Hand-over note: visit to the regional hospital group

They move linen and meal carts through service corridors and will buy by open tender, about 200 vehicles a year. They want a low driverless tug that drives under a parked cart, couples to it, tows it along a marked route and lets go.

**What it has to fit**
- Carts: 270 mm clear height, legs 700 mm apart. The catch is a level steel plate with a plain 32 mm hole, between 270 and 280 mm above the floor.
- Route: 30 mm magnetic tape and RFID floor tags, already laid. Dry indoor floors, with sills up to 5 mm.
- Vehicle: at most 1,000 mm long and 100 kg. Alone, it must turn on the spot within a 1.1 m circle.
- Power: 24 V, as at their charging points.

**What it has to do**
- Tow a 300 kg cart, which takes up to 190 N to start, at 0.65 m/s or more.
- Take a backward pull of 310 N at the top of the coupling.
- Couple when it has stopped 5 mm to one side.
- Stop within 0.6 m, with the cart, for a person ahead. ISO 3691-4 applies; person detection to performance level d.
- Work an eight-hour shift on one charge, moving for about half of it.
- If it dies under a cart, one porter must be able to free it and push it out without tools and without lifting the cart.
- Staff will lean on it: 300 N anywhere on top, with no lasting damage.

**What the tender adds**
The framework runs for ten years. Bought parts that may fail must be of a standard pattern that more than one supplier makes. They will measure our stated figures at acceptance.

# The design

## What 270 mm and 190 N ask for

The deck is at 255 mm and the screen on it at 258, so 12 mm stay free under a cart. Five cases size the rest: the 190 N start, 310 N at the coupling's tip, a stop with 380 kg, a 5 mm sill, and a 300 N hand.

At a friction of 0.6, 190 N needs 317 N on the driven wheels. I put 440 N there, which grips with 264 N. The other 345 N of an 80 kg vehicle stays on castors. More load on the driven wheels would add grip, but take it from the castors that keep the vehicle from pitching.

## Main choices

| Question | Chosen | Alternative | Why it loses |
|---|---|---|---|
| Steering | two driven wheels at mid-length | one steered wheel in front, fixed wheels 315 behind the middle | the front corner sweeps a 1.5 m circle; 1.1 is allowed |
| Wheel suspension | vertical slide | arm pivoted 125 ahead at axle height | a 128 N pull shifts 128 × 70 / 125 = 72 N of a 220 N wheel load |
| Raising the pin | spring up, cam down | rigid actuator | a pin that misses the hole pushes the cart with the actuator's full force |
| Detecting people | laser scanner, bumper behind it | bumper alone | braking takes 0.4 m; a bumper has 20 mm |

## Wheels that keep their load

Each 140 mm wheel sits on a 30:1 planetary reducer with a 200 W servo motor. At 3,000 rpm that gives 0.73 m/s.

- Torque needed: 190 × 0.07 / 2 = 6.7 N m a wheel. The driver is set to 9 N m, or 257 N for both. The motor gives 0.64 × 30 × 0.92 = 17.7 N m, and the reducer is rated at 40.
- Bearings: a jammed wheel that skids at full bump, at a friction of 0.8, takes 259 N up and 207 N along, or 332 N. The outer 6006 bearing carries 332 × 32 / 17 = 625 N, against about 13 kN.
- Slide: in that skid the 205 N spring, 85 mm behind the axle, and the drag at the floor make 205 × 0.085 + 207 × 0.087 = 35.4 N m. The floor also pushes up about 60 mm outside the spring, which adds 259 × 0.06 = 15.5 N m across. Over the 50.5 mm carriage block the two make 1 kN. The drag's twist on the 20 mm rail, 207 × 0.06 = 12.4 N m, adds 0.6 kN. The slide is rated at 17.8 kN.

The spring (3.2 mm wire, 3.7 N/mm) presses with 168 N at mid-travel; the drive's own 5.5 kg adds 54 N. At the end of its 10 mm drop a wheel still carries 185 N, and both grip with 222 N.

The rail's column is milled by itself, square to its foot, then dowelled and bolted to the frame, so the welded frame needs no machined seat for the rail.

## A pin that may miss

The 30 mm pin rises 55 mm, to 305 above the floor. Its tip is 18 mm wide, so it finds a 32 mm hole from 7 mm aside. The spring cannot shift a full cart sideways, so the vehicle must then turn to centre the pin: 2 degrees move it 5 mm, since it stands 140 mm ahead of the axle. If it misses, it waits under the plate with at most 57 N of spring force.

A worm gear motor turns a cam that presses the pin down. That needs 57 × 0.0275 = 1.6 N m before friction; the motor gives 10 and locks itself. Half a turn takes 3 s.

With 310 N at the tip, 81 mm above the upper bush, that bush takes 310 × 127 / 46 = 856 N, or 2.4 MPa on the 30 × 12 mm that its seat supports. The hollow pin sees 25 N m, about 10 MPa. The foot screws, 108 mm apart, share 310 × 269 / 108 = 772 N between two.

## Stopping for people

With 257 N on 380 kg the vehicle brakes in 0.73² / (2 × 0.68) = 0.4 m. Delay adds about 0.1 m. The scanner's field is 0.8 m long at full speed. Its width must cover the cart too, and is to be set before release.

Between a cart's legs the field narrows to 0.65 m and speed drops to 0.05 m/s. There the bumper backs the scanner up. Its two plungers run in bushes 146 mm apart; a hit 267 mm off centre slides freely up to a friction of 146 / 534 = 0.27.

## Materials and processes at 200 a year

This volume favours cut and bent sheet, bar work and printing, which need little tooling.

| Pieces | Material | Process | What it asks of the shape |
|---|---|---|---|
| Frame plates, walls, seats | S235, 3 to 6 mm | laser, bend, weld | threads and dowel holes finished in a jig after welding |
| Deck posts | S235 | turning | a spigot to locate each |
| Drive carriers | S235, 10 mm | laser, weld, mill | reducer and carriage seats on one face |
| Guide columns, plunger guides | 6061 | milling | two set-ups |
| Shell, deck, rim, hatch, bumper | DC01, 1.5 and 2 mm | laser, bend or roll | constant corner radii |
| Ledge | S235, 4 mm | laser | countersinks |
| Wheel centre; tyre | 6061; NBR | turning; moulding | mould parts at mid-tread |
| Pin; cam; follower | C45; C45; 450 HB steel | turn and grind; mill; laser and grind | pin hardened above its foot |
| Pin housing; sleeve | S235; 6061 | laser, bend; turning | both bushes in one bore |
| Plungers | stainless 303 | turn, grind | plain rod |
| Spring posts, caps, rod | 11SMnPb30 | turning | bar sizes |
| Socket, pull ring, clamp | PA12 | powder printing | none for mould release |
| Electrical plate | 5052, 5 mm | laser | flat |
| Lenses | acrylic | laser, hot bending | single curves |

## Bought parts and power

Motors have the common 60 mm flange, slides are size 20, panel devices fit 22 mm holes, and switchgear clips to 35 mm rail.

A 25.6 V, 40 Ah battery holds 1,024 Wh, which allows 128 W over eight hours. Towing at the full 190 N takes 139 W at the floor before losses, or 556 Wh if it moves for four of them. That leaves 468 Wh for losses and electronics, so the shift depends on the stops and on easier running.

A safety controller cuts drives and brakes without the vehicle's own controller. A key position connects a small standby battery, which lifts both wheel brakes and lowers the pin.

## Cables to sprung wheels

Three cables run to each drive: motor, encoder and brake. They hang in slack loops from just under the electrical plate and are not tied below it. Two connectors separate most of the shell's wiring from the frame's; the antenna, charging and key cables run straight to the radio and the battery.

## Building and opening it

The order is frame and castors, columns and drives, springs, bumper and scanner, pin module, electrical plate, battery, shell, deck, hatch. The pin module is built on a bench.

For a wheel change, a screw in the spring shelf is run down onto the base plate and lifts the braked wheel. Four M6 screws then release it through the wheel arch. Each takes about 10 N m and the brake holds about 9, so a hand on the tyre has to help.

## Against the brief

| Target | Verdict |
|---|---|
| 270 high, 700 between legs | met: 258 and 552 |
| 1,000 long; 1.1 m circle | met: 878; 0.94 m |
| 100 kg | 80 estimated; to be weighed |
| 24 V | the battery is 25.6 V nominal; the charging points' end voltage is to be checked against it |
| Tape and tags | sensors fitted; to be tested on the route |
| 5 mm sills | wheel travel is 10. The front castors ask about 100 N to climb, so with a cart at 190 N the vehicle needs momentum; to be tested. Stopped against a sill it misses: 190 + 100 = 290 N, and more at the cart's own wheels, while the drivers are set to 257. Could the hospitals ramp their sills at 1 in 40? Half a cart, 1,470 N, then adds 37 N to the 190; to be tested. |
| 190 N | 222 N at full wheel drop if friction is 0.6; to be tested |
| 0.65 m/s | met: 0.73 |
| 310 N at the tip | met for pin, bushes and foot screws; castors are estimated to stay down up to about 320 N with their wheels swung forward, to be tested. The brakes hold only 252 N, so the full pull moves the vehicle back; must it stand still? The hospitals are to say. If it must, it needs stronger brakes and, at a friction of 0.6, 517 N on the driven wheels, with ballast so that the castors keep their load. |
| Catch at 270 to 280 | met: the pin's full diameter reaches 297 |
| 5 mm aside | the tip enters from 7; centring the pin by turning the vehicle is to be tested |
| Stop in 0.6 m | 0.5 calculated; to be tested |
| ISO 3691-4, level d | scanner rated d; whole system to be validated |
| Eight hours | not shown: losses and electronics are to be added up against the 468 Wh left for them, then tested |
| Freeing a dead vehicle | provided by the key; pushing force to be tested |
| 300 N on top | one hatch rib sees about 40 MPa; the sheet round the pin opening and the touchscreen are to be tested |
| Standard patterns | met for slides, castors and panel devices; to be checked for breakers, contactor, recovery relay, converter, limit switches, microswitches and light bars; open for motors, until a standard one with a 0.27 N m brake is found; missed for wheel reducers, pin motor, servo drivers, both batteries, precharge relay, scanner, floor sensors, touchscreen, radio and safety controller, which need a spares stock. Batteries age in store, so both need a second maker before release. For the rest, would the tender accept ten years of spares in place of a second supplier? |

There are three weak spots. The bumper's corners lead the shell by only 4 to 6 mm, less than the 7 mm a creep-speed stop takes, so the scanner must guard them. Nothing detects people astern, so the safety controller bars running that way: once the mean of both encoders has gone back 10 mm, it cuts the drives and sets the brakes. A turn on the spot stays free, but its tail sweeps where nothing detects people: while either wheel runs backward, the safety controller holds both to 0.1 m/s, and so the tail to 0.1 × 465 / 248.5 = 0.19. Whether that is slow enough stays open until the risk assessment under ISO 3691-4; if not, the tail needs a detector of its own. Parked carts then need a free way out ahead, to be checked on the route, and a vehicle stopped against a sill cannot back off for a run. The castors resist pitching with an estimated 90 N m. Motor brakes of the usual 1.3 N m would lock the wheels, and a loaded skid at 440 × 0.8 = 352 N pitches with 89. Brakes of 0.27 N m keep the wheels rolling: 0.27 × 30 / 0.92 = 8.8 N m a wheel, or 252 N for both, and the 89 falls to 64; that needs a test. Whether standard motors come with them is to be settled.

The model that follows has no cure for the misses on sills, spares and batteries. We will release no vehicle until they are cured or accepted by the hospitals, and until motors with the 0.27 N m brake are found.

design.py (build123d, millimetres) builds the pieces and their assembly, and ends with product, the parts list, where each made piece names the folder of its shop programs. Its other words: bodies: what moves as one, the first standing still; joins: how the copies of a body hold; joints: a tree, each at 0 in the pose drawn; stops: copies that meet at the end of a range; couples: gears, screws, belts and cables; followers: pushed along until they touch; rolls: how it runs on the floor; springs: their two ends; cables: drawn only; order: each copy with the way it comes from, and how far; show: about six seconds of the product at work; along: threaded on before the wire is fixed; yearly: how many are made in a year; spec: the ratings, loads, sizes and flows of such a product; drives: what moves each axis; tools: tool points with their payload. Part 1 of 4:

FILE: design.py
"""Low-profile under-cart AGV: two sprung drive wheels, four castors and a lifting tow pin. +x is forward, +y is left."""

import math
import re

from build123d import *


# ---------------------------------------------------------------- body
LENGTH, WIDTH, HEIGHT, CORNER_R = 840, 550, 255, 100
CORNER_X, CORNER_Y = LENGTH / 2 - CORNER_R, WIDTH / 2 - CORNER_R
SKIRT_Z, RIM_Z = 30, 220
SHELL_T, DECK_T, SEAM, EDGE_R = 1.5, 2, 0.4, 1.5
INSIDE_Y = WIDTH / 2 - SHELL_T
ARCH_R, ARCH_Z = 82, 72
NOTCH_X, NOTCH_Z, NOTCH_R = 342, 100, 30  # the shell is cut away here for the bumper and the scanner's slot
STRIP_Z, STRIP_H, STRIP_T = 196, 20, 1
WINDOW_FROM, WINDOW_NOSE, WINDOW_TO, WINDOW_LOW = 12, 16, 62, 155  # degrees round the corner, and the lowest point
LENS_T, LENS_TO, LENS_TAIL, LENS_Z, LENS_H = 2, 68, 8, 150, 62
LIGHT_SLOTS, LIGHT_PITCH, LIGHT_SLOT, LIGHT_BAR = 9, 60, (40, 8), (560, 8, 14)
LAMP_Z, LAMP_BRACKET_H, LAMP_SET_BACK, LAMP_FLANGE = 186, 40, 14, 18
TAB_X, TAB_SCREW_Y, TAB_W, TAB_LEG = 190, 256, 30, 28
WELL_Z, WELL_W, WELL_H, WELL_DEPTH, WELL_PITCH, PANEL_HOLE = 176, 212, 62, 27, 50, 22.3  # the stop buttons stand 12 proud of the shell
WELL_X, MUSHROOM_H = LENGTH / 2 - WELL_DEPTH, 39
HATCH_X, HATCH_L, HATCH_W, HATCH_R, HATCH_GAP = -85, 600, 470, 55, 1.5
UNDER_DECK = HEIGHT - DECK_T
LEDGE_T, LEDGE_IN, LEDGE_OUT = 4, 20, 14
LEDGE_Z = UNDER_DECK - LEDGE_T
LIP_W, LIP_H, LIP_DROP, LIP_X, LIP_Y = 40, 26, 10, 200, 140
RIB_XS, RIB_L, RIB_W, RIB_H, RIB_FLANGE = (-290, -125, 40), 410, 36, 14, 16
MAGNET_D, MAGNET_H = 6, 3  # two of them: the hatch lifts with about 40 N at its ring
SCREEN_X, SCREEN_Y, BEZEL, DISPLAY, SCREEN_CASE = 316, -48, (130, 160, 3), (76, 120), (118, 148, 33)
SCREEN_SCREWS, SCREEN_CLAMP, SCREEN_JACKS, JACK_L = 100, (20, 174, 4), 158, 40
RATING_AT, RATING = (323, 177), (80, 130, 0.5)

# ---------------------------------------------------------------- socket in the hatch; its depths are measured from the deck
SOCKET_X, SOCKET_D, SOCKET_RISE, SOCKET_WELL = 147, 78, 2.5, 59
SOCKET_BARREL, SOCKET_DEPTH, SOCKET_FLOOR, SOCKET_PIT = 66, 15.5, 5.5, 12
RING_D, RING_T, RING_PIVOT, RING_PIN_D, RING_PIN_L = 55, 7, 17, 3, 55
RING_PIVOT_Z = RING_T / 2 - SOCKET_FLOOR
RING_WAIST, RING_WAIST_AT, RING_UNDERCUT = 41, 12, 2
TONGUE_W, TONGUE_END, PIN_HOLE = 20, 24, 31.5
SOCKET_SCREWS, SOCKET_KEY, SOCKET_PLAY = [(-12, 24), (-12, -24), (21, 0)], (5, 6), 0.4
CUP_WALL, GASKET_T, GASKET_SQUEEZE = 3, 3, 1
WIPER_D, WIPER_BORE, WIPER_T, WIPER_ROOM = 40, 29.8, 1.5, (43, 2)  # it floats in its recess, and its lip is free to bend
CUP_BORE, CUP_RIM = SOCKET_BARREL + 2 * SOCKET_PLAY, DECK_T + GASKET_T - GASKET_SQUEEZE

# ---------------------------------------------------------------- frame
BASE_L, BASE_W, BASE_R, BASE_T = 814, 532, 83, 6
BASE_NOSE_X, BASE_NOSE_W = 290, 524  # from here on it is narrower, and the bumper's ends slide past it
FLOOR = SKIRT_Z + BASE_T
FRAME_T, FRAME_BEND = 4, 4
WALL_T, WALL_Y, WALL_L, WALL_TOP, WALL_FLANGE, WALL_SCREW_Y = 5, 98, 654, 148, 34, 118
WALL_WINDOW, WALL_WINDOW_X = (150, 50), 205
DRIVE_GAP, DRIVE_GAP_TOP, SPINE = 100, 118, 60  # the encoders drop past the spine, 2 clear of it
CROSS_T, CROSS_W, CROSS_H = 3, 195.6, 102
FRONT_WALL_X, FRONT_NOTCH = 302, (170, 30)
CASTOR_XS, CASTOR_Y, CASTOR_ROOM = (285, -315), 180, 144
CASTOR_D, CASTOR_H, CASTOR_TRAIL, CASTOR_PLATE, CASTOR_BOLTS = 75, 100, 30, (67, 77, 2.5), (51.5, 61.5)
SEAT_SPAN, SEAT_W, FRONT_SEAT_LEG, FRONT_SEAT_W = 152, 90, 73, 70
WELD_NUT, WELD_NUT_PILOT, WELD_NUT_HOLE = (14, 6.5), (10.4, 0.9), 10.5  # DIN 929 M8
GUARD_T, GUARD_Y, GUARD_W, GUARD_FOOT, GUARD_SCREW_X = 1.5, 247, 46, 28, 98
POST_D, POST_SPIGOT, POST_SPIGOT_L, POST_TAP = 16, 10, 5, 12
POSTS = [(x, side * y) for x, y in ((HATCH_X + (HATCH_L - LEDGE_IN) / 2, 78), (-180, (HATCH_W - LEDGE_IN) / 2)) for side in (-1, 1)]

# ---------------------------------------------------------------- drive wheels; z of a drive runs outward from the carrier's inner face
WHEEL_D, WHEEL_W, WHEEL_FACE_Y, CENTRE_D, TYRE_EDGE = 140, 45, 271, 114, 3
AXLE_Z = WHEEL_D / 2
DISH_D, DISH_STEP, DISH_FLOOR_D, DISH_DEPTH, WHEEL_PCD = 92, 1.5, 42, 11, 26
RECESS_D, RECESS_DEPTH, SPIGOT_D, SPIGOT_DEPTH, DOWEL_D, DOWEL_HOLE, DOWEL_R, DOWEL_DEPTH = 96, 25, 40, 2, 4, 4.1, 15, 4
DRIVE_Y, DRIVE_T, DRIVE_RING_R, DRIVE_NECK, DRIVE_TAIL, DRIVE_TAIL_H = 211, 10, 47, 48, 135, 24
WHEEL_AT = WHEEL_FACE_Y - WHEEL_W - DRIVE_Y
OUTPUT_AT = WHEEL_AT + RECESS_DEPTH + SPIGOT_DEPTH
RATIO, REDUCER_D, REDUCER_FLANGE, REDUCER_PCD, REDUCER_NOSE, REDUCER_BACK = 30, 64, (86, 6), 79, 36, 70
BEARING_6006, BEARINGS_AT = (30, 55, 13), (-1, 16)
MOTOR_SQUARE, MOTOR_PILOT, MOTOR_PCD, MOTOR_SHAFT, MOTOR_FLANGE_T = 60, 50, 70, 14, 8  # standard 60 mm servo flange
STATOR_L, BRAKE_L, ENCODER_L, ENCODER_D, GLAND_OUT, GLAND_BACK = 55, 32, 22, 44, 42, 20
SUN_CLAMP = (-10.3, 4, 11 - REDUCER_BACK)  # seat of the screw that shuts the sun's hub on the motor's shaft
MOTOR_NM, MOTOR_RPM, MOTOR_OVERLOAD, GEAR_EFFICIENCY = 0.64, 3000, 2.5, 0.92

# ---------------------------------------------------------------- suspension
# Each drive slides straight up and down on a profile rail, size 20, so that pulling and braking leave its wheel load as it is.
SLIDE_X, SLIDE_Z, SLIDE_H, SLIDE_SEAT, SLIDE_PLAY = 125, 87, 30, 1, 0.2  # rail and carriage each lie in a milled groove
SLIDE_RAIL, SLIDE_WAIST, SLIDE_PITCH, SLIDE_HOLE = (100, 20, 17.5), 14.6, 60, (6, 9.5, 8.5)
CARRIAGE, CARRIAGE_BLOCK, CARRIAGE_SCREWS, CARRIAGE_TAP = (77.5, 44, 25.4), 50.5, (36, 32), 6
SLIDE_Y, DRIVE_PAD = DRIVE_Y + SLIDE_SEAT - SLIDE_H, 60
COLUMN, COLUMN_SCREWS, COLUMN_DOWELS, COLUMN_TAP, COLUMN_DOWEL_DEPTH = (50, 70, 100), (32, 48), 48, 16, 12
COLUMN_Y = SLIDE_Y + SLIDE_SEAT - COLUMN[1] / 2
SPRING_X, SPRING_Y, SHELF, SHELF_HOLE = -85, 188, (70, 44, 6), 17
LIFT_X, LIFT_L, LIFT_GAP = -120, 55, 1  # an M8 screw, locked so far past the lower ring, is the hard stop; for service it is run down and lifts the braked wheel off the floor
STOP_D, STOP_BORE, STOP_H, STOP_GAP = 22, 11, 18, 10
STEM_D, STEM_L, STEM_THREAD, STEM_COLLAR_H, STEM_FLATS = 12, 184, 74, 8, 17  # 11 of thread stand over the cap of the free spring, so the nuts start and come off unloaded
STEM_TAP, STEM_RELIEF = 12, (7.8, 3)  # the thread relief: diameter, width
STEM_COLLAR = AXLE_Z + STOP_GAP + STOP_H - FLOOR
# 220 N on each wheel, with the drive's own weight: at a friction of 0.6 both grip with 265 N ahead, astern and in braking; the cart asks for 190 N.
WHEEL_SPRING = dict(wire=3.2, outer=32, active_coils=12, free_length=135, fitted_length=90)
CAP_D, CAP_T, CAP_SPIGOT, CAP_BORE = 36, 4, (25, 5), 10.5
CAP_Z = AXLE_Z + WHEEL_SPRING["fitted_length"]

# ---------------------------------------------------------------- tow pin
PIN_X, PIN_D, PIN_PLAY, PIN_TOP, STROKE, OVERRUN = 140, 30, 0.05, 250, 55, 1
PIN_NOSE, PIN_TIP_D = 8, 18
CLIP_PLAY, CLIP_25 = 0.1, (23.9, 1.2, 3, 4.4, 4.2)  # DIN 471: groove, thickness, back, lug, gap
PIN_FOOT_D, PIN_FOOT_L, PIN_FLAT, PIN_BORE, PIN_BORE_DEPTH = 25, 12, 11, 16.5, 96
FOLLOWER_Z, FOLLOWER_T, FOLLOWER_R, TRACK, TAB = 105, 5.5, 22, (76, 24, 37), (12, 68)
PIN_Z = FOLLOWER_Z + FOLLOWER_T - PIN_FOOT_L
BOX_T, BOX_Y, BOX_TOP, CHEEK_L, CHEEK_LOW, CHEEK_HIGH, LOWER_L, LOWER_TOP, UPPER_FOOT = 6, 50, 222, 90, 66, 214, 124, 102, 190
BOX_BOLTS, BOX_BOLT_ZS, BOX_FEET = 72, (90, 200), (108, 44)
SLEEVE_D, SLEEVE_L, SLEEVE_FLANGE, SLEEVE_PCD, SLEEVE_SINK = 45, 62, (74, 10), 60, (11, 6.5)
PIN_BUSH = (34, 16, 42, 2)
ROD_D, ROD_L, ROD_TAP, ROD_NOSE = 11, 145, 12, 2
PIN_SPRING = dict(wire=1.4, outer=15, active_coils=40, free_length=300, fitted_length=PIN_Z + PIN_BORE_DEPTH - FLOOR - BOX_T)  # 36 to 57 N
ROLLER_D, ROLLER_W, SHIM_T, THROW = 16, 5, 3, STROKE / 2
CAM_Z = FOLLOWER_Z + FOLLOWER_T + ROLLER_D / 2 + THROW
CAM_Y, CAM_T, CAM_HUB_D, CAM_END_D, CAM_SHAFT = 40, 9, 26, 14, 12
CAM_KEY, CAM_KEY_TOP, CAM_KEYWAY = 4, 7.5, 7.8  # DIN 6885, from the shaft's axis
WORM_BOX, WORM_END, WORM_SCREWS, WORM_MOTOR, WORM_OUT, WORM_PILOT = (66, 48, 38), 22, (54, 38), (38, 57), 15, 20
WORM_Y, WORM_DROP = BOX_Y + FRAME_T, WORM_BOX[0] / 2 - WORM_END
SWITCH, SWITCH_HOLES = (27.8, 15.9, 10.3), [(-11.1, 5.15), (11.1, -5.15)]  # V3 microswitch
LEVER_HINGE, LEVER_TILT, LEVER_SWING, LEVER_PRESSED, LEVER_ROLLER = (-11.5, 8.2), 6.9, 6.8, 4.5, (25, 3.6, 4.8)
CARRIER, CARRIER_TOP, CARRIER_SLOTS, CARRIER_SET = (32, 33, 4), 10, [(-1, -15), (10, -15)], 2  # each switch can be set so far either way

# ---------------------------------------------------------------- bumper
BUMPER_W, BUMPER_R, BUMPER_FROM, BUMPER_TOP, BUMPER_T = 534, 78, 344, 62, 2  # its corners lead the shell's by 4 to 6 and are not flush, so that it trips first
BUMPER_TAIL = 320  # the band's ends run on inside the shell, 4 clear of it, so they cannot butt against the notch's edge
BUMPER_X, BUMPER_KNEE, BUMPER_FLANK, BUMPER_KNEE_R = 434, 137, 12, 100  # its bowed front leads the shell by 14, and its pad by 26
BUMPER_TRAVEL, PAD, BUMPER_RELIEF = 20, (160, 24, 12), (352, 460)  # the relief in its top clears the frame
BUMPER_SCALLOP, BUMPER_KEYWAY = 132, (28, 36)  # room in its top for each castor to swivel, and for a key to each switch's screws
PLUNGER_Y, PLUNGER_Z, PLUNGER_D, PLUNGER_TAP, PLUNGER_PLAY = 55, 47, 10, 12, 0.06
GUIDE_XS, GUIDE, GUIDE_SCREWS, GUIDE_SINK, GLIDE = (245, 381), (20, 136, 22), 44, (10, 7), (12, 12, 18, 1)
GUIDE_DOWELS, GUIDE_DOWEL, GUIDE_DOWEL_HOLE = 76, (5, 16), 5.05
GUIDE_BACK, GUIDE_FRONT = (x + end * (GUIDE[0] / 2 + GLIDE[3]) for x, end in zip(GUIDE_XS, (-1, 1)))
TIE = (132, 19, 4)
PLUNGER_FRONT = BUMPER_X - BUMPER_T - TIE[2]
PLUNGER_L = PLUNGER_FRONT - GUIDE_BACK
BUMPER_SPRING = dict(wire=1.1, outer=14, active_coils=9, free_length=54, fitted_length=PLUNGER_FRONT - GUIDE_FRONT)  # 14 to 29 N each
TRIP_Y, TRIP, TRIP_SCREWS, TRIP_NOSE = 88, (60, 30, 16), (-44, 20), 8  # safety limit switch, about its lever's shaft
TRIP_LEVER, TRIP_ROLLER, TRIP_SET, TRIP_SWING = 30, 12, 30, (-10, 60)  # held 10 degrees in; its contacts part after 1.4 mm and are positively open after 3
TRIP_ADJUST, TRIP_SLOT_W, TRIP_BAR = 3, 5, (14, 34, 6)  # with the bumper fitted, each switch is set so far either way in slots, and clamped by a tapped bar
TRIP_X = BUMPER_X - BUMPER_T - TRIP_ROLLER / 2 - TRIP_LEVER * math.cos(math.radians(TRIP_SET))

# ---------------------------------------------------------------- electrics
BATTERY_X, BATTERY, MAT, BAY_L = -190, (244, 184, 150), (230, 170, 3), 248
BATTERY_TOP = FLOOR + MAT[2] + BATTERY[2]
STRAP_W, STRAP_T, STRAP_PITCH = 50, 2, 15
CUSHION, CUSHION_Y, CUSHION_SQUEEZE = (46, 24, 6), 74, 1.8
STRAP_Z = BATTERY_TOP + CUSHION[2] - CUSHION_SQUEEZE
STRAP_SCREWS = [(-STRAP_PITCH, WALL_SCREW_Y), (STRAP_PITCH, WALL_SCREW_Y), (0, -WALL_SCREW_Y)]
TRAY_T, TRAY_BACK, TRAY_MID, TRAY_FRONT, TRAY_W, TRAY_GAP, TRAY_REAR_SCREW = 5, -58, 56, 200, 468, 200, 48
TRAY_NOTCH = (45, 220)  # the wheels rise past the plate behind and outside this corner
TRAY_Z = WALL_TOP + TRAY_T
TRAY_SCREWS = [(x, side * WALL_SCREW_Y) for x in (-TRAY_REAR_SCREW, -BATTERY_X) for side in (-1, 1)]
DRIVER_Y, DRIVER, DRIVER_SCREWS, DRIVER_PLUGS, DRIVER_PAD_T, DRIVER_FEET = 158, (76, 118, 34), (85, 36), 34, 0.5, 0.4
GROMMET_X, GROMMET_HOLE, GROMMET_BORE, GROMMET_LIP = 73, 28, 7.6, (33, 2)  # a motor's plug, 18 x 16, passes through the bare hole
RAIL_X, RAIL_Y, RAIL_L, RAIL_H, RAIL_SCREWS = 143, 167, 134, 7.5, 56  # EN 60715 rail, 35 x 7.5
END_STOP, END_STOP_YS = (45, 4.8, 32), (-102.5, 102.5, -223.5, 224.5)
MODULE_L, MODULE_H, TERMINAL_Z, SAFETY_L, SAFETY_H, SAFETY_AHEAD = 80, 45, 20, 124, 85, 10
MODULES = {"Return terminal": (113, 16), "Contactor": (141, 36), "Precharge relay": (163.5, 9), "Drive breaker": (177, 18), "Control breaker": (195, 18), "Main breaker": (213, 18),
           "Converter": (-120, 30), "Recovery relay": (-146, 22), "Safety controller": (-180, 46), "Safety extension": (-212, 18)}  # y on the rails, and width
BOARD, BOARD_R, STANDOFF_H = (100, 150, 1.6), 3, 10
BOARD_Z = TRAY_Z + STANDOFF_H
BOARD_SCREWS = [(side * x, y) for x, y in ((44, -69), (30, 0), (44, 69)) for side in (-1, 1)]
SOCKETS = {"pin motor": (42, 56), "left lamps": (42, 43), "sounder": (42, 30), "fields": (42, 15), "tape": (42, -2), "screen": (42, -19), "pin up": (42, -33),
           "pin down": (42, -43), "right lamps": (42, -56), "supply": (26, -67), "safety": (11, -67), "radio": (-6, -67), "right driver": (-24, -67),
           "tags": (-42, -50), "release": (-42, -34), "left driver": (-24, 67)}  # on the controller board
TAPE_X, TAPE, TAPE_SCREWS = 272, (20, 150, 14), 168
TAG_AT, TAG_READER, TAG_SCREWS = (-182, -162), (56, 56, 26), 74
SENSOR_DROP = 10  # both floor sensors reach this far below the top of the base plate
SCANNER_X, SCANNER, SCANNER_HEAD, SCANNER_TOP, SCANNER_SCREWS, SCANNER_PLUG_Z = 349, (80, 80, 50), (66, 36), 152, 60, 125
SCANNER_BRACKET_T, SCANNER_BRACKET_W, SCANNER_BRACKET_H, SCANNER_BOLTS, SCANNER_BOLT_Z = 3, 104, 76, 84, 90
CONNECTOR_X, CONNECTOR, CONNECTOR_SCREWS = 270, (48, 18, 32), 62  # the shell's wiring parts from the frame's at two of these
RADIO_CASE = (48, 40, 36)
STANDBY_AT, STANDBY, STANDBY_SCREWS = (-182, 171), (70, 72, 46), 84
BEND_RADIUS = 3.5  # of a cable, in diameters
LOOP_Z, MOTOR_LOOP, SIGNAL_LOOP = WALL_TOP - 4, 22, 20  # from this height a sprung drive's cables hang slack, bowed so far down and ahead, and follow its whole travel

SIDES = (-1, 1)  # right, left
LEAD_IN = 0.5  # chamfer at the mouth of a bore and on the end of a shaft
OVERSIZE = 0.04  # of a bush as sold, over its H7 seat
CLEARANCE = {3: 3.4, 4: 4.5, 5: 5.5, 6: 6.6, 8: 9, 10: 11}
SUNK_HEAD = {4: 9, 5: 11.2}  # countersinks for ISO 10642
PITCH = {3: 0.5, 4: 0.7, 5: 0.8, 6: 1, 8: 1.25, 10: 1.5, 22: 1.5}
UP, DOWN = (Align.CENTER, Align.CENTER, Align.MIN), (Align.CENTER, Align.CENTER, Align.MAX)


def grid(dx, dy, x=0, y=0):
    """The four corners of a rectangle of holes."""
    return [(x + i * dx / 2, y + j * dy / 2) for i in SIDES for j in SIDES]


def ring_of(pcd, count, start=0):
    """Places on a bolt circle."""
    return [(pcd / 2 * math.cos(a := math.radians(start + k * 360 / count)), pcd / 2 * math.sin(a)) for k in range(count)]


def bent(middle, thickness, radius):
    """The section of a bent sheet along its middle line."""
    with BuildSketch() as section:
        with BuildLine():
            FilletPolyline(*middle, radius=radius + thickness / 2)
        trace(line_width=thickness)
    return section.sketch


def channel(inside, height, thickness, radius):
    """The section of a U that stands on y = 0."""
    x = (inside + thickness) / 2
    return bent([(-x, height), (-x, thickness / 2), (x, thickness / 2), (x, height)], thickness, radius)


def top_hat(inside, height, flange, thickness, radius):
    """The section of a hat whose brims lie on y = 0; height is under its crown."""
    x, low, high = (inside + thickness) / 2, thickness / 2, height + thickness / 2
    return bent([(-x - flange, low), (-x, low), (-x, high), (x, high), (x, low), (x + flange, low)], thickness, radius)


def skin_band(thickness):
    """The body's outline as one band of sheet, with its seam in the middle of the rear face."""
    with BuildSketch() as band:
        RectangleRounded(LENGTH, WIDTH, CORNER_R)
        RectangleRounded(LENGTH - 2 * thickness, WIDTH - 2 * thickness, CORNER_R - thickness, mode=Mode.SUBTRACT)
        with Locations((-LENGTH / 2, 0)):
            Rectangle(4 * thickness, SEAM, mode=Mode.SUBTRACT)
    return band.sketch


def bumper_outline(inset=0):
    """The bumper's plan, or a line so far inside it, carried back to the axle."""
    half, lean = BUMPER_W / 2, math.tan(math.radians(BUMPER_FLANK))
    shoulder = BUMPER_X - (half - BUMPER_KNEE) * lean
    with BuildSketch() as plan:
        Polygon((0, -half), (shoulder, -half), (BUMPER_X, -BUMPER_KNEE), (BUMPER_X, BUMPER_KNEE), (shoulder, half), (0, half), align=None)
        fillet(plan.vertices().group_by(Axis.X)[1], BUMPER_R)
        fillet(plan.vertices().group_by(Axis.X)[-1], BUMPER_KNEE_R)
        if inset:
            offset(amount=-inset)
    return plan.sketch


def corner_windows():
    """The four lamp windows, each cut square to the curved skin."""
    top, low, square_on = STRIP_Z + STRIP_H / 2, STRIP_Z - STRIP_H / 2, (WINDOW_FROM + WINDOW_TO) / 2
    outward = Vector(math.sin(math.radians(square_on)), -math.cos(math.radians(square_on)))
    with BuildPart() as window:
        for reach in (CORNER_R - 20, CORNER_R + 5):
            tip, nose, end = (reach * math.tan(math.radians(a - square_on)) for a in (WINDOW_FROM, WINDOW_NOSE, WINDOW_TO))
            with BuildSketch(Plane(Vector(CORNER_X, -CORNER_Y) + outward * reach, x_dir=(-outward.Y, outward.X, 0), z_dir=outward)):
                with BuildLine():
                    Polyline((nose, top), (end, top), (end, WINDOW_LOW), (nose, low))
                    ThreePointArc((nose, low), (tip, STRIP_Z), (nose, top))
                make_face()
        loft(ruled=True)
        mirror(about=Plane.XZ)
        mirror(about=Plane.YZ)
    return window.part


def roller_at(pressed):
    """Where a microswitch's roller stands, in the switch's coordinates, with its lever pressed by so many degrees."""
    return Vector(*LEVER_HINGE) + Vector(*LEVER_ROLLER[:2]).rotate(Axis.Z, LEVER_TILT - pressed)


def switch_touching(point, x_dir, z_dir):
    """The place of a microswitch whose lever is pressed by a face at this point of the plane under its carrier."""
    return Plane(point, x_dir, z_dir).location * Pos(-roller_at(LEVER_PRESSED) - Vector(0, LEVER_ROLLER[2] / 2, -CARRIER[2]))


def carrier_holes(place):
    return [(place * Pos(slot)).position for slot in CARRIER_SLOTS]


PIN_DOWN_SWITCH = switch_touching((PIN_X, -BOX_Y - FRAME_T, FOLLOWER_Z), (1, 0, 0), (0, -1, 0))
PIN_UP_SWITCH = switch_touching((PIN_X, -BOX_Y - FRAME_T, FOLLOWER_Z + FOLLOWER_T + STROKE), (-1, 0, 0), (0, -1, 0))
CASTORS = [(x, side * CASTOR_Y) for x in CASTOR_XS for side in SIDES]
MAGNETS = [(HATCH_X, side * (HATCH_W - LEDGE_IN) / 2) for side in SIDES]
STEMS = [(SPRING_X, side * SPRING_Y) for side in SIDES]
CASTOR_HOLES = [hole for at in CASTORS for hole in grid(*CASTOR_BOLTS, *at)]
GUARD_HOLES = grid(2 * GUARD_SCREW_X, 2 * GUARD_Y)
SLIDE_HOLES = [end * SLIDE_PITCH / 2 for end in SIDES]
GUIDE_HOLES, GUIDE_PINS = ([(x, side * apart / 2) for x in GUIDE_XS for side in SIDES] for apart in (GUIDE_SCREWS, GUIDE_DOWELS))
COLUMN_FEET = [hole for side in SIDES for hole in grid(*COLUMN_SCREWS, SLIDE_X, side * COLUMN_Y)]
COLUMN_PINS = [(SLIDE_X, side * COLUMN_Y + end * COLUMN_DOWELS / 2) for side in SIDES for end in SIDES]
TRIP_BARS = [(TRIP_X + TRIP_SCREWS[0], side * TRIP_Y) for side in SIDES]
TRIP_HOLES = [(x, y + end * TRIP_SCREWS[1] / 2) for x, y in TRIP_BARS for end in SIDES]
STANDBY_HOLES = [(STANDBY_AT[0] + end * STANDBY_SCREWS / 2, STANDBY_AT[1]) for end in SIDES]
SENSOR_HOLES = [(TAPE_X, side * TAPE_SCREWS / 2) for side in SIDES] + [(TAG_AT[0] + side * TAG_SCREWS / 2, TAG_AT[1]) for side in SIDES]
BASE_TAPS = {4: SENSOR_HOLES + STANDBY_HOLES, 5: GUIDE_HOLES + GUARD_HOLES, 6: STEMS + grid(*BOX_FEET, PIN_X) + grid(2 * TAB_X, 2 * TAB_SCREW_Y)}
WALL_TAPS = {4: [x * CONNECTOR_X + end * CONNECTOR_SCREWS / 2 for x in SIDES for end in SIDES],
             5: [side * x for side in SIDES for x in (TRAY_REAR_SCREW, *(k * STRAP_PITCH - BATTERY_X for k in (-1, 0, 1)))]}
DRIVER_HOLES = [hole for side in SIDES for hole in grid(*DRIVER_SCREWS, 0, side * DRIVER_Y)]
RAIL_HOLES = [(RAIL_X, side * RAIL_Y + end * RAIL_SCREWS / 2) for side in SIDES for end in SIDES]
GROMMETS = [(GROMMET_X, side * DRIVER_Y) for side in SIDES]
TRAY_TAPS = {3: BOARD_SCREWS, 4: DRIVER_HOLES + RAIL_HOLES}
WELL_HOLES = [(k - 1.5) * WELL_PITCH for k in range(4)]


# ================================================================ frame: one MIG weldment
def make_base_plate():
    with BuildPart() as plate:
        with BuildSketch() as outline:
            RectangleRounded(BASE_L, BASE_W, BASE_R)
            Rectangle(BASE_L, BASE_W, align=(Align.MIN, Align.CENTER), mode=Mode.SUBTRACT)
            add(Pos(-BUMPER_TRAVEL, 0) * bumper_outline(BUMPER_T))  # its front edge ends the bumper's travel
            Rectangle(BASE_NOSE_X, BASE_W, align=(Align.MIN, Align.CENTER))
            with Locations(*[(BASE_NOSE_X, side * (BASE_NOSE_W + WIDTH) / 2) for side in SIDES]):
                Rectangle(BASE_L, WIDTH, align=(Align.MIN, Align.CENTER), mode=Mode.SUBTRACT)
            for side in SIDES:  # room for each drive and its wheel to drop
                with Locations((0, side * (SPINE + WIDTH) / 2)):
                    RectangleRounded(DRIVE_GAP, WIDTH, 10, mode=Mode.SUBTRACT)
                with Locations((0, side * (DRIVE_Y - 6 + WIDTH / 2))):
                    RectangleRounded(2 * ARCH_R, WIDTH, 10, mode=Mode.SUBTRACT)
            with Locations(*CASTORS):
                Circle(CASTOR_ROOM / 2, mode=Mode.SUBTRACT)
            with Locations(*POSTS):
                Circle(POST_SPIGOT / 2 + 0.15, mode=Mode.SUBTRACT)
            with Locations((PIN_X, 0)):  # head of the spring rod's screw
                Circle(7, mode=Mode.SUBTRACT)
            with Locations((TAPE_X, 0)):
                RectangleRounded(TAPE[0] + 2, TAPE[1] + 2, 3, mode=Mode.SUBTRACT)
            with Locations(TAG_AT):
                RectangleRounded(TAG_READER[0] + 2, TAG_READER[1] + 2, 3, mode=Mode.SUBTRACT)
            with Locations(*GUIDE_PINS, *COLUMN_PINS):
                Circle(GUIDE_DOWEL[0] / 2, mode=Mode.SUBTRACT)
            with Locations(*COLUMN_FEET):
                Circle(CLEARANCE[6] / 2, mode=Mode.SUBTRACT)
            with Locations(*TRIP_HOLES):
                SlotCenterToCenter(2 * TRIP_ADJUST, TRIP_SLOT_W, mode=Mode.SUBTRACT)
            for thread, holes in BASE_TAPS.items():
                with Locations(*holes):
                    Circle(thread / 2, mode=Mode.SUBTRACT)
        extrude(amount=BASE_T)
    return plate.part


def make_side_wall():
    """Its inner face lies on y = 0, and its flange points to +y."""
    top = WALL_TOP - FLOOR
    with BuildPart() as wall:
        extrude(Plane.YZ * bent([(WALL_T / 2, 0), (WALL_T / 2, top - WALL_T / 2), (WALL_FLANGE, top - WALL_T / 2)], WALL_T, WALL_T), WALL_L / 2, both=True)
        with BuildSketch(Plane.XZ):
            RectangleRounded(DRIVE_GAP, 2 * (DRIVE_GAP_TOP - FLOOR), 15)
            with Locations(*[(side * WALL_WINDOW_X, top / 2) for side in SIDES]):
                SlotOverall(*WALL_WINDOW)
        extrude(amount=-WALL_T, mode=Mode.SUBTRACT)
        for thread, xs in WALL_TAPS.items():
            with Locations(*[(x, WALL_SCREW_Y - WALL_Y, top) for x in xs]):
                Hole(thread / 2, WALL_T)
    return wall.part


def make_cross_wall():
    with BuildPart() as wall:
        with BuildSketch():
            Rectangle(CROSS_W, CROSS_H)
            SlotOverall(CROSS_W - 70, WALL_WINDOW[1], mode=Mode.SUBTRACT)
        extrude(amount=CROSS_T)
    return wall.part


def make_front_wall():
    """It bridges the bumper's plungers; y = 0 is its foot."""
    with BuildPart() as wall:
        with BuildSketch():
            Rectangle(CROSS_W, CROSS_H, align=(Align.CENTER, Align.MIN))
            RectangleRounded(FRONT_NOTCH[0], 2 * FRONT_NOTCH[1], 4, mode=Mode.SUBTRACT)
            with Locations(*[(side * SCANNER_BOLTS / 2, SCANNER_BOLT_Z - FLOOR) for side in SIDES]):
                Circle(5 / 2, mode=Mode.SUBTRACT)
        extrude(amount=WALL_T)
    return wall.part


def make_castor_seat():
    """The castor's plate lies on z = 0."""
    with BuildPart() as seat:
        extrude(Plane.XZ * Pos(0, FRAME_T) * Rot(0, 0, 180) * channel(SEAT_SPAN, CASTOR_H + FRAME_T - FLOOR, FRAME_T, FRAME_BEND), SEAT_W / 2, both=True)
        with Locations(*grid(*CASTOR_BOLTS)):
            Hole(WELD_NUT_HOLE / 2)
    return seat.part


def make_front_seat():
    """An angle from the side wall out to a leg on +y, which leaves the way ahead of the castor free for bumper and scanner. The castor's plate lies on z = 0."""
    leg, top = FRONT_SEAT_LEG + FRAME_T / 2, FRAME_T / 2
    with BuildPart() as seat:
        extrude(Plane.YZ * bent([(WALL_Y + WALL_T - CASTOR_Y, top), (leg, top), (leg, FLOOR - CASTOR_H)], FRAME_T, FRAME_BEND), FRONT_SEAT_W / 2, both=True)
        with Locations(*grid(*CASTOR_BOLTS)):
            Hole(WELD_NUT_HOLE / 2)
    return seat.part


def make_wheel_guard():
    """A hood over the tyre, which keeps what it throws off the electrics; its feet lie on z = 0."""
    r, low, middle = ARCH_R + GUARD_T / 2, GUARD_T / 2, ARCH_Z - FLOOR
    with BuildPart() as guard:
        with BuildSketch(Plane.XZ):
            with BuildLine():
                for end in SIDES:
                    FilletPolyline((end * (r + GUARD_FOOT), low), (end * r, low), (end * r, middle), radius=1.5 * GUARD_T)
                ThreePointArc((-r, middle), (0, middle + r), (r, middle))
            trace(line_width=GUARD_T)
        extrude(amount=GUARD_W / 2, both=True)
        with GridLocations(2 * GUARD_SCREW_X, 0, 2, 1):
            Hole(CLEARANCE[5] / 2)
    return guard.part


def make_deck_post():
    with BuildPart() as post:
        Cylinder(POST_D / 2, LEDGE_Z - FLOOR, align=UP)
        Cylinder(POST_SPIGOT / 2, POST_SPIGOT_L, align=DOWN)
        chamfer(post.edges().group_by(Axis.Z)[0] + post.edges().group_by(Axis.Z)[-1], LEAD_IN)
        with Locations((0, 0, LEDGE_Z - FLOOR)):
            Hole(5 / 2, POST_TAP)
            Hole((5 - PITCH[5]) / 2, POST_TAP + 3)
    return post.part


# ================================================================ shell
def make_shell():
    with BuildPart() as shell:
        extrude(Pos(0, 0, SKIRT_Z) * skin_band(SHELL_T), RIM_Z - SKIRT_Z)
        with BuildSketch(Plane.XZ):
            with Locations((0, ARCH_Z)):  # wheel arches
                Circle(ARCH_R)
                Rectangle(2 * ARCH_R, ARCH_Z, align=(Align.CENTER, Align.MAX))
            with Locations((NOTCH_X, NOTCH_Z)):
                RectangleRounded(LENGTH / 2, 2 * NOTCH_Z, NOTCH_R, align=(Align.MIN, Align.MAX))
            with Locations((0, STRIP_Z)), GridLocations(LIGHT_PITCH, 0, LIGHT_SLOTS, 1):
                SlotOverall(*LIGHT_SLOT)  # the light bars shine through these
        extrude(amount=WIDTH, both=True, mode=Mode.SUBTRACT)
        with BuildSketch(Plane.YZ), Locations((0, WELL_Z)):
            RectangleRounded(WELL_W - 4, WELL_H - 4, 8)  # mouths of the button wells
        extrude(amount=LENGTH, both=True, mode=Mode.SUBTRACT)
        add(corner_windows(), mode=Mode.SUBTRACT)
    return shell.part


def make_side_lens():
    """The red lens of the right side's status light; it ends against the corner windows."""
    with BuildPart() as lens:
        with BuildSketch(Plane.XY.offset(STRIP_Z - STRIP_H / 2 + 0.5)):
            RectangleRounded(LENGTH + 2 * STRIP_T, WIDTH + 2 * STRIP_T, CORNER_R + STRIP_T)
            RectangleRounded(LENGTH, WIDTH, CORNER_R, mode=Mode.SUBTRACT)
            Rectangle(2 * (CORNER_X + CORNER_R * math.sin(math.radians(2 * WINDOW_NOSE))), WIDTH, align=(Align.CENTER, Align.MAX), mode=Mode.INTERSECT)
        extrude(amount=STRIP_H - 1)
        add(corner_windows(), mode=Mode.SUBTRACT)
    return lens.part


def make_corner_lens():
    """Smoked acrylic behind a corner window, about the corner's axis."""
    outer = CORNER_R - SHELL_T
    with BuildPart() as lens:
        with BuildSketch(Plane.YZ) as section:
            with Locations((LENS_T / 2 - outer, 0)):
                Rectangle(LENS_T, LENS_H)
        revolve(axis=Axis.Z, revolution_arc=LENS_TO)
        extrude(section.sketch, LENS_TAIL, dir=(-1, 0, 0))
    return lens.part


def make_lamp_bracket():
    """A chord across a corner, about the corner's axis."""
    wall = CORNER_R - 1.5 * SHELL_T
    middle = [(-LAMP_SET_BACK - LAMP_FLANGE, -wall), (-LAMP_SET_BACK, -wall), (wall, LAMP_SET_BACK), (wall, LAMP_SET_BACK + LAMP_FLANGE)]
    with BuildPart() as bracket:
        extrude(bent(middle, SHELL_T, SHELL_T), LAMP_BRACKET_H / 2, both=True)
        with Locations(Plane((0, 0, 0), z_dir=(1, -1, 0))):
            Hole(PANEL_HOLE / 2)
    return bracket.part


def make_shell_tab():
    with BuildPart() as tab:
        extrude(Plane.YZ * bent([(-TAB_LEG, DECK_T / 2), (-DECK_T / 2, DECK_T / 2), (-DECK_T / 2, TAB_LEG)], DECK_T, DECK_T), TAB_W / 2, both=True)
        with Locations((0, TAB_SCREW_Y - INSIDE_Y)):
            Hole(CLEARANCE[6] / 2)
    return tab.part


def make_button_well():
    """A shallow tray behind each end face, out of which only the stop button's head stands clear; the buttons seat on z = 0."""
    height = WELL_DEPTH
    with BuildPart() as well:
        extrude(Plane.XZ * Pos(0, -SHELL_T) * channel(WELL_H, height, SHELL_T, SHELL_T), WELL_W / 2 - SHELL_T, both=True)
        extrude(Plane.YZ * Pos(0, -SHELL_T) * channel(WELL_W, height, SHELL_T, SHELL_T), WELL_H / 2 - SHELL_T, both=True)
        with Locations(*[(0, y) for y in WELL_HOLES]):
            Hole(PANEL_HOLE / 2)
    return well.part


# ================================================================ deck and hatch
def make_deck():
    with BuildPart() as deck:
        with BuildSketch():
            RectangleRounded(LENGTH, WIDTH, CORNER_R)
            with Locations((HATCH_X, 0)):
                RectangleRounded(HATCH_L + 2 * HATCH_GAP, HATCH_W + 2 * HATCH_GAP, HATCH_R + HATCH_GAP, mode=Mode.SUBTRACT)
            with Locations((SCREEN_X, SCREEN_Y)):
                RectangleRounded(SCREEN_CASE[0] + 1, SCREEN_CASE[1] + 1, 2, mode=Mode.SUBTRACT)
        extrude(amount=DECK_T)
        fillet(deck.faces().sort_by(Axis.Z)[-1].outer_wire().edges(), EDGE_R)  # the dressed weld
    return deck.part


def make_rim():
    with BuildPart() as rim:
        extrude(skin_band(DECK_T), UNDER_DECK - RIM_Z)
    return rim.part


def make_rim_lip():
    """Welded inside the rim, it finds the shell's top edge."""
    with BuildPart() as lip:
        with BuildSketch():
            RectangleRounded(LIP_W, LIP_H, 4, align=(Align.CENTER, Align.MIN))
        extrude(amount=DECK_T)
    return lip.part


def make_ledge():
    with BuildPart() as ledge:
        with BuildSketch():
            with Locations((HATCH_X, 0)):
                RectangleRounded(HATCH_L + 2 * LEDGE_OUT, HATCH_W + 2 * LEDGE_OUT, HATCH_R + LEDGE_OUT)
                RectangleRounded(HATCH_L - 2 * LEDGE_IN, HATCH_W - 2 * LEDGE_IN, HATCH_R - LEDGE_IN, mode=Mode.SUBTRACT)
            with Locations(*MAGNETS):
                Circle(MAGNET_D / 2 + 0.2, mode=Mode.SUBTRACT)
        extrude(amount=LEDGE_T)
        with Locations(*[(x, y, LEDGE_T) for x, y in POSTS]):
            CounterSinkHole(CLEARANCE[5] / 2, SUNK_HEAD[5] / 2, counter_sink_angle=90)
    return ledge.part


def make_hatch():
    with BuildPart() as hatch:
        with BuildSketch():
            RectangleRounded(HATCH_L, HATCH_W, HATCH_R)
            with Locations((SOCKET_X - HATCH_X, 0)):
                Circle(SOCKET_BARREL / 2 + SOCKET_PLAY, mode=Mode.SUBTRACT)
                with Locations((-SOCKET_BARREL / 2, 0)):  # notch for the socket's key
                    Rectangle(*[size + 2 * SOCKET_PLAY for size in SOCKET_KEY], mode=Mode.SUBTRACT)
        extrude(amount=DECK_T)
    return hatch.part


def make_hatch_rib():
    with BuildPart() as rib:
        extrude(Plane.XZ * top_hat(RIB_W, RIB_H - SHELL_T, RIB_FLANGE, SHELL_T, SHELL_T), RIB_L / 2, both=True)
    return rib.part


def make_socket():
    """Its flange lies on the hatch at z = 0. The tow pin rises through it, and its tongue carries the pull ring."""
    pin = PIN_X - SOCKET_X
    with BuildPart() as socket:
        Cylinder(SOCKET_D / 2, SOCKET_RISE, align=UP)
        fillet(socket.edges().group_by(Axis.Z)[-1], 2)
        Cylinder(SOCKET_BARREL / 2, SOCKET_DEPTH, align=DOWN)
        chamfer(socket.edges().group_by(Axis.Z)[0], 0.8)
        with Locations((-SOCKET_BARREL / 2, 0)):
            Box(*SOCKET_KEY, DECK_T - SOCKET_PLAY, align=DOWN)  # its key keeps the opening over the pin
        with Locations((0, 0, SOCKET_RISE)):
            Hole(SOCKET_WELL / 2, SOCKET_RISE + SOCKET_FLOOR)
        with BuildSketch(Plane.XY.offset(-SOCKET_FLOOR)):  # the ring's tips swing down into this pit
            Circle(SOCKET_WELL / 2)
            with Locations((RING_PIVOT - RING_T, 0)):
                Rectangle(SOCKET_WELL, SOCKET_WELL, align=(Align.MIN, Align.CENTER), mode=Mode.INTERSECT)
        extrude(amount=SOCKET_FLOOR - SOCKET_PIT, mode=Mode.SUBTRACT)
        with BuildSketch(Plane.XY.offset(-SOCKET_PIT)):
            with Locations((TONGUE_END, 0)):
                RectangleRounded(TONGUE_END - pin, TONGUE_W, 6, align=(Align.MAX, Align.CENTER))
        extrude(amount=SOCKET_PIT - SOCKET_FLOOR + RING_T)
        with Locations((pin, 0)):
            Hole(PIN_HOLE / 2)
        with Locations(Location((RING_PIVOT, 0, RING_PIVOT_Z), (90, 0, 0))):
            Hole(RING_PIN_D / 2 + 0.1)  # the hatch and the gasket shut the pin in
        with Locations(Plane.XY.offset(-SOCKET_DEPTH).rotated((180, 0, 0))):
            with Locations((pin, 0)):
                Hole(WIPER_ROOM[0] / 2, WIPER_ROOM[1])
            with Locations(*SOCKET_SCREWS):
                Hole(2.3 / 2, 8)  # pilots for 2.9 tapping screws
    return socket.part


def make_pull_ring():
    """It folds upright to lift the hatch."""
    pin, opening = PIN_X - SOCKET_X, PIN_HOLE / 2 + 0.25
    with BuildPart() as ring:
        with BuildSketch(Plane.XY.offset(-SOCKET_FLOOR)):
            Circle(RING_D / 2)
            with Locations((pin, 0)):
                Circle(opening, mode=Mode.SUBTRACT)
            Rectangle(RING_D, TONGUE_W + 1.2, align=(Align.MIN, Align.CENTER), mode=Mode.SUBTRACT)
            flank = [(-RING_D / 2, RING_D / 2 + 1), (0, RING_D / 2 + 1), (RING_WAIST_AT, RING_WAIST / 2), (RING_D / 2, RING_WAIST / 2)]
            Polygon(*[(x, -y) for x, y in flank], *flank[::-1], align=None, mode=Mode.INTERSECT)  # its flanks pass the well's rim
        extrude(amount=RING_T)
        chamfer(ring.edges().group_by(Axis.Z)[-1], 0.6)
        with Locations((pin, 0, -SOCKET_FLOOR)):
            Cone(opening + RING_UNDERCUT, opening - 0.5, RING_UNDERCUT + 0.5, align=UP, mode=Mode.SUBTRACT)  # a fingertip hooks under it
        with Locations(Location((RING_PIVOT, 0, RING_PIVOT_Z), (90, 0, 0))):
            Hole(RING_PIN_D / 2 + 0.2)
    return ring.part


def make_socket_clamp():
    """A cup that shuts in the wiper; its rim squeezes a foam gasket under the hatch, which draws the socket down."""
    with BuildPart() as cup:
        with Locations((0, 0, -CUP_RIM)):
            Cylinder(CUP_BORE / 2 + CUP_WALL, SOCKET_DEPTH - CUP_RIM + CUP_WALL, align=DOWN)
            Cylinder(SOCKET_D / 2, CUP_WALL, align=DOWN)
            Hole(CUP_BORE / 2, SOCKET_DEPTH - CUP_RIM)
        chamfer(cup.edges().group_by(Axis.Z)[0], 1)
        with Locations((PIN_X - SOCKET_X, 0)):
            Hole(PIN_HOLE / 2 + 1)
        with Locations(*SOCKET_SCREWS):
            Hole(CLEARANCE[3] / 2)
    return cup.part


def flat_ring(outer, bore, height):
    with BuildPart() as ring:
        Cylinder(outer / 2, height, align=UP)
        Hole(bore / 2)
    return ring.part


def make_wiper():
    return flat_ring(WIPER_D, WIPER_BORE, WIPER_T)  # as cut; the pin stretches its bore


def make_socket_gasket():
    return flat_ring(SOCKET_D, CUP_BORE, GASKET_T)  # as cut, before it is squeezed


def make_screen_clamp():
    """Screwed to the screen's back; two jack screws in its ends press on the deck from below."""
    with BuildPart() as clamp:
        with BuildSketch():
            RectangleRounded(*SCREEN_CLAMP[:2], 4)
            with GridLocations(0, SCREEN_SCREWS, 1, 2):
                Circle(CLEARANCE[4] / 2, mode=Mode.SUBTRACT)
            with GridLocations(0, SCREEN_JACKS, 1, 2):
                Circle(4 / 2, mode=Mode.SUBTRACT)
        extrude(amount=SCREEN_CLAMP[2])
    return clamp.part


def flat_plate(length, width, thickness, corner):
    with BuildPart() as plate:
        with BuildSketch():
            RectangleRounded(length, width, corner)
        extrude(amount=thickness)
    return plate.part


def make_rating_plate():
    return flat_plate(*RATING, 3)


# ================================================================ wheels and suspension
def make_wheel_centre():
    """Its inner face lies on z = 0."""
    floor, seat = WHEEL_W - DISH_DEPTH, RECESS_DEPTH + SPIGOT_DEPTH
    with BuildPart() as centre:
        with BuildSketch(Plane.XZ):
            Polygon((0, seat), (SPIGOT_D / 2, seat), (SPIGOT_D / 2, RECESS_DEPTH + LEAD_IN), (SPIGOT_D / 2 + LEAD_IN, RECESS_DEPTH), (RECESS_D / 2, RECESS_DEPTH),
                    (RECESS_D / 2, LEAD_IN), (RECESS_D / 2 + LEAD_IN, 0), (CENTRE_D / 2, 0), (CENTRE_D / 2, WHEEL_W), (DISH_D / 2, WHEEL_W),
                    (DISH_D / 2, WHEEL_W - DISH_STEP), (DISH_FLOOR_D / 2, floor), (0, floor), align=None)
        revolve(axis=Axis.Z)
        with PolarLocations(WHEEL_PCD / 2, 4):
            Hole(CLEARANCE[6] / 2)
        with Locations((*ring_of(2 * DOWEL_R, 1, 45)[0], seat)):
            Cylinder(DOWEL_HOLE / 2, DOWEL_DEPTH, align=UP, mode=Mode.SUBTRACT)
    return centre.part


def make_tyre():
    with BuildPart() as tyre:
        Cylinder(WHEEL_D / 2, WHEEL_W, align=UP)
        chamfer(tyre.edges().filter_by(GeomType.CIRCLE), TYRE_EDGE)
        Hole(CENTRE_D / 2)
    return tyre.part


def make_guide_column():
    """Milled by itself, then dowelled and bolted to the welded frame. It stands on z = 0, and the rail's groove faces +y."""
    with BuildPart() as column:
        with BuildSketch():
            Rectangle(*COLUMN[:2])
            with Locations((0, COLUMN[1] / 2)):
                Rectangle(SLIDE_RAIL[1] + SLIDE_PLAY, 2 * SLIDE_SEAT, mode=Mode.SUBTRACT)
        extrude(amount=COLUMN[2])
        with Locations(*[Location((0, COLUMN[1] / 2, SLIDE_Z - FLOOR + z), (-90, 0, 0)) for z in SLIDE_HOLES]):
            Hole(5 / 2, COLUMN_TAP)
            Hole((5 - PITCH[5]) / 2, COLUMN_TAP + 3)
        with Locations(Rot(180, 0, 0)):
            with Locations(*grid(*COLUMN_SCREWS)):
                Hole(6 / 2, COLUMN_TAP)
                Hole((6 - PITCH[6]) / 2, COLUMN_TAP + 3)
            with GridLocations(0, COLUMN_DOWELS, 1, 2):
                Hole(GUIDE_DOWEL_HOLE / 2, COLUMN_DOWEL_DEPTH)
    return column.part

def drive_carrier(up):
    """The axle is its z axis, its inner face lies on z = 0, and up is the sign of y toward the deck."""
    pad = (SLIDE_X, up * (SLIDE_Z - AXLE_Z))
    with BuildPart() as carrier:
        with BuildSketch() as outline:
            Circle(DRIVE_RING_R)
            RectangleRounded(DRIVE_TAIL, DRIVE_TAIL_H, 4, align=(Align.MAX, Align.CENTER))
            with Locations((0, pad[1] - up * (DRIVE_PAD - DRIVE_NECK) / 2)):
                Rectangle(SLIDE_X, DRIVE_NECK, align=(Align.MIN, Align.CENTER))
            with Locations(pad):
                RectangleRounded(DRIVE_PAD, DRIVE_PAD, 6)
            fillet(outline.vertices().filter_by(lambda v: abs(math.hypot(v.X, v.Y) - DRIVE_RING_R) < 0.01), 20)
            fillet(outline.vertices().sort_by_distance((SLIDE_X - DRIVE_PAD / 2, pad[1] + up * (DRIVE_NECK - DRIVE_PAD / 2)))[0], 5)
            Circle(REDUCER_D / 2, mode=Mode.SUBTRACT)  # H7, the reducer's pilot
            with Locations(*ring_of(REDUCER_PCD, 8, 22.5)):
                Circle(4 / 2, mode=Mode.SUBTRACT)
            with Locations(*grid(*CARRIAGE_SCREWS[::-1], *pad)):
                Circle(CLEARANCE[5] / 2, mode=Mode.SUBTRACT)
        extrude(amount=DRIVE_T)
        chamfer(carrier.edges().filter_by(GeomType.CIRCLE).filter_by(lambda e: abs(e.radius - REDUCER_D / 2) < 0.01).sort_by(Axis.Z)[0], LEAD_IN)
        with Locations(pad):
            Box(CARRIAGE[1] + SLIDE_PLAY, 2 * DRIVE_PAD, SLIDE_SEAT, align=UP, mode=Mode.SUBTRACT)
    return carrier.part


def make_right_carrier():
    return drive_carrier(1)


def make_left_carrier():
    return drive_carrier(-1)


def make_spring_shelf():
    """Its edge on y = 0 is welded to the carrier; the spring stands over x = 0, and the lifting screw behind it."""
    with BuildPart() as shelf:
        with BuildSketch() as outline:
            with Locations((SHELF[1] / 2, 0)):
                Rectangle(*SHELF[:2], align=(Align.MAX, Align.MAX))
            fillet(outline.vertices().group_by(Axis.Y)[0], 10)
            with Locations((0, SPRING_Y - DRIVE_Y)):
                Circle(SHELF_HOLE / 2, mode=Mode.SUBTRACT)
            with Locations((LIFT_X - SPRING_X, SPRING_Y - DRIVE_Y)):
                Circle(8 / 2, mode=Mode.SUBTRACT)
        extrude(amount=SHELF[2] / 2, both=True)
    return shelf.part


def make_spring_post():
    """An M6 stud holds its foot on the base plate, and its M10 top takes the preload nuts; its hexagon is the carrier's upper stop."""
    with BuildPart() as post:
        Cylinder(STEM_D / 2, STEM_L - STEM_THREAD, align=UP)
        Cylinder(10 / 2, STEM_L, align=UP)
        chamfer(post.edges().group_by(Axis.Z)[0], LEAD_IN)
        chamfer(post.edges().group_by(Axis.Z)[-1], 2 * LEAD_IN)
        add(Pos(0, 0, STEM_L - STEM_THREAD) * flat_ring(STEM_D, *STEM_RELIEF), mode=Mode.SUBTRACT)
        with BuildSketch(Plane.XY.offset(STEM_COLLAR)):
            RegularPolygon(STEM_FLATS / 2, 6, major_radius=False)
        extrude(amount=STEM_COLLAR_H)
        Cylinder(6 / 2, STEM_TAP, align=UP, mode=Mode.SUBTRACT)
        Cylinder((6 - PITCH[6]) / 2, STEM_TAP + 3, align=UP, mode=Mode.SUBTRACT)
    return post.part


def make_spring_cap():
    with BuildPart() as cap:
        Cylinder(CAP_D / 2, CAP_T, align=UP)
        Cylinder(CAP_SPIGOT[0] / 2, CAP_SPIGOT[1], align=DOWN)
        chamfer(cap.edges().group_by(Axis.Z)[0], 2 * LEAD_IN)
        Hole(CAP_BORE / 2)
    return cap.part


def make_stop_ring():
    return flat_ring(STOP_D, STOP_BORE, STOP_H)


def coil(spring):
    return flat_ring(spring["outer"], spring["outer"] - 2 * spring["wire"], spring["fitted_length"])


def make_wheel_spring():
    return coil(WHEEL_SPRING)


# ================================================================ tow pin module
SWITCH_TAPS = [(hole.X - PIN_X, hole.Z) for switch in (PIN_DOWN_SWITCH, PIN_UP_SWITCH) for hole in carrier_holes(switch)]
WORM_HOLES = grid(*WORM_SCREWS[::-1], 0, CAM_Z - WORM_DROP)
CHEEK_HOLES = [(end * BOX_BOLTS / 2, z) for z in BOX_BOLT_ZS for end in SIDES]


def box_channel(length, height, bolt):  # flat cheeks stand in for legs that would be too long for the brake
    """A U between the two cheeks, tapped for them so far from its back."""
    with BuildPart() as plate:
        extrude(Plane.YZ * channel(2 * (BOX_Y - BOX_T), height, BOX_T, BOX_T), length / 2, both=True)
        fillet(plate.edges().filter_by(Axis.Y).group_by(Axis.Z)[-1], 4)
        with Locations(*[Location((end * BOX_BOLTS / 2, 0, bolt), (90, 0, 0)) for end in SIDES]):
            Hole(6 / 2)
    return plate.part


def make_lower_plate():
    with BuildPart() as plate:
        add(box_channel(LOWER_L, LOWER_TOP - FLOOR, BOX_BOLT_ZS[0] - FLOOR))
        with Locations((0, 0), *grid(*BOX_FEET)):
            Hole(CLEARANCE[6] / 2)
    return plate.part


def make_upper_plate():
    """The sleeve's flange lies on its back, z = 0."""
    with BuildPart() as plate:
        add(box_channel(CHEEK_L, BOX_TOP - UPPER_FOOT, BOX_TOP - BOX_BOLT_ZS[1]))
        Hole(SLEEVE_D / 2 + 0.2)
        with Locations(*ring_of(SLEEVE_PCD, 4, 45)):
            Hole(6 / 2)
    return plate.part


def make_pin_sleeve():
    """Its flange lies on z = 0; a plain bush is pressed into each end of its one bore."""
    flange, thickness = SLEEVE_FLANGE
    with BuildPart() as sleeve:
        Cylinder(flange / 2, thickness, align=UP)
        Cylinder(SLEEVE_D / 2, SLEEVE_L - thickness, align=DOWN)
        chamfer(sleeve.edges().group_by(Axis.Z)[0] + sleeve.edges().group_by(Axis.Z)[-1], LEAD_IN)
        Hole(PIN_BUSH[0] / 2)
        chamfer(sleeve.edges().filter_by(GeomType.CIRCLE).filter_by(lambda e: abs(e.radius - PIN_BUSH[0] / 2) < 0.01), PIN_BUSH[3])
        with Locations(*[(x, y, thickness) for x, y in ring_of(SLEEVE_PCD, 4, 45)]):
            CounterBoreHole(CLEARANCE[6] / 2, SLEEVE_SINK[0] / 2, SLEEVE_SINK[1], thickness)
    return sleeve.part


def cheek_outline():
    """Its y is the height over the floor."""
    with BuildSketch() as outline:
        with Locations((0, (CHEEK_LOW + CHEEK_HIGH) / 2)):
            RectangleRounded(CHEEK_L, CHEEK_HIGH - CHEEK_LOW, 6)
        with Locations(*CHEEK_HOLES):
            Circle(CLEARANCE[6] / 2, mode=Mode.SUBTRACT)
    return outline.sketch


def make_switch_cheek():
    """Its slot guides and stops the follower's tab, between the two limit switches."""
    with BuildPart() as cheek:
        with BuildSketch():
            add(cheek_outline())
            with Locations((0, FOLLOWER_Z + (STROKE + FOLLOWER_T) / 2)):
                Rectangle(TAB[0] + 0.6, STROKE + FOLLOWER_T + 2 * OVERRUN, mode=Mode.SUBTRACT)
            with Locations(*SWITCH_TAPS):
                Circle(3 / 2, mode=Mode.SUBTRACT)
        extrude(amount=FRAME_T)
    return cheek.part


def make_motor_cheek():
    """The gearbox lies on z = 0; its screws are sunk, since the cam sweeps over them."""
    with BuildPart() as cheek:
        extrude(cheek_outline(), FRAME_T)
        with Locations((0, CAM_Z)):
            Hole(WORM_PILOT / 2)
        with Locations(*[(x, y, FRAME_T) for x, y in WORM_HOLES]):
            CounterSinkHole(CLEARANCE[4] / 2, SUNK_HEAD[4] / 2, counter_sink_angle=90)
    return cheek.part


def make_switch_carrier():
    """The switch lies on z = 0; the slots set the point where it trips."""
    with BuildPart() as carrier:
        with BuildSketch():
            with Locations((0, CARRIER_TOP)):
                RectangleRounded(*CARRIER[:2], 3, align=(Align.CENTER, Align.MAX))
            with Locations(*SWITCH_HOLES):
                Circle(3 / 2, mode=Mode.SUBTRACT)
            with Locations(*CARRIER_SLOTS):
                SlotCenterToCenter(2 * CARRIER_SET, CLEARANCE[3], rotation=90, mode=Mode.SUBTRACT)
        extrude(amount=-CARRIER[2])
    return carrier.part


def make_tow_pin():
    groove, width = CLIP_25[0], CLIP_25[1] + CLIP_PLAY
    with BuildPart() as pin:
        with Locations((0, 0, PIN_FOOT_L)):
            Cylinder((PIN_D - PIN_PLAY) / 2, PIN_TOP - PIN_NOSE - PIN_Z - PIN_FOOT_L, align=UP)
        with Locations((0, 0, PIN_TOP - PIN_Z)):
            Cone((PIN_D - PIN_PLAY) / 2, PIN_TIP_D / 2, PIN_NOSE, align=DOWN)
        Cylinder(PIN_FOOT_D / 2, PIN_FOOT_L, align=UP)
        chamfer(pin.edges().group_by(Axis.Z)[0], LEAD_IN)
        add(Pos(0, 0, PIN_FOOT_L - FOLLOWER_T - width) * flat_ring(PIN_D, groove, width), mode=Mode.SUBTRACT)
        with Locations((0, -PIN_FLAT)):  # the flat keys the follower
            Box(PIN_D, PIN_D, PIN_FOOT_L, align=(Align.CENTER, Align.MAX, Align.MIN), mode=Mode.SUBTRACT)
        Cylinder(PIN_BORE / 2, PIN_BORE_DEPTH, align=UP, mode=Mode.SUBTRACT)
    return pin.part
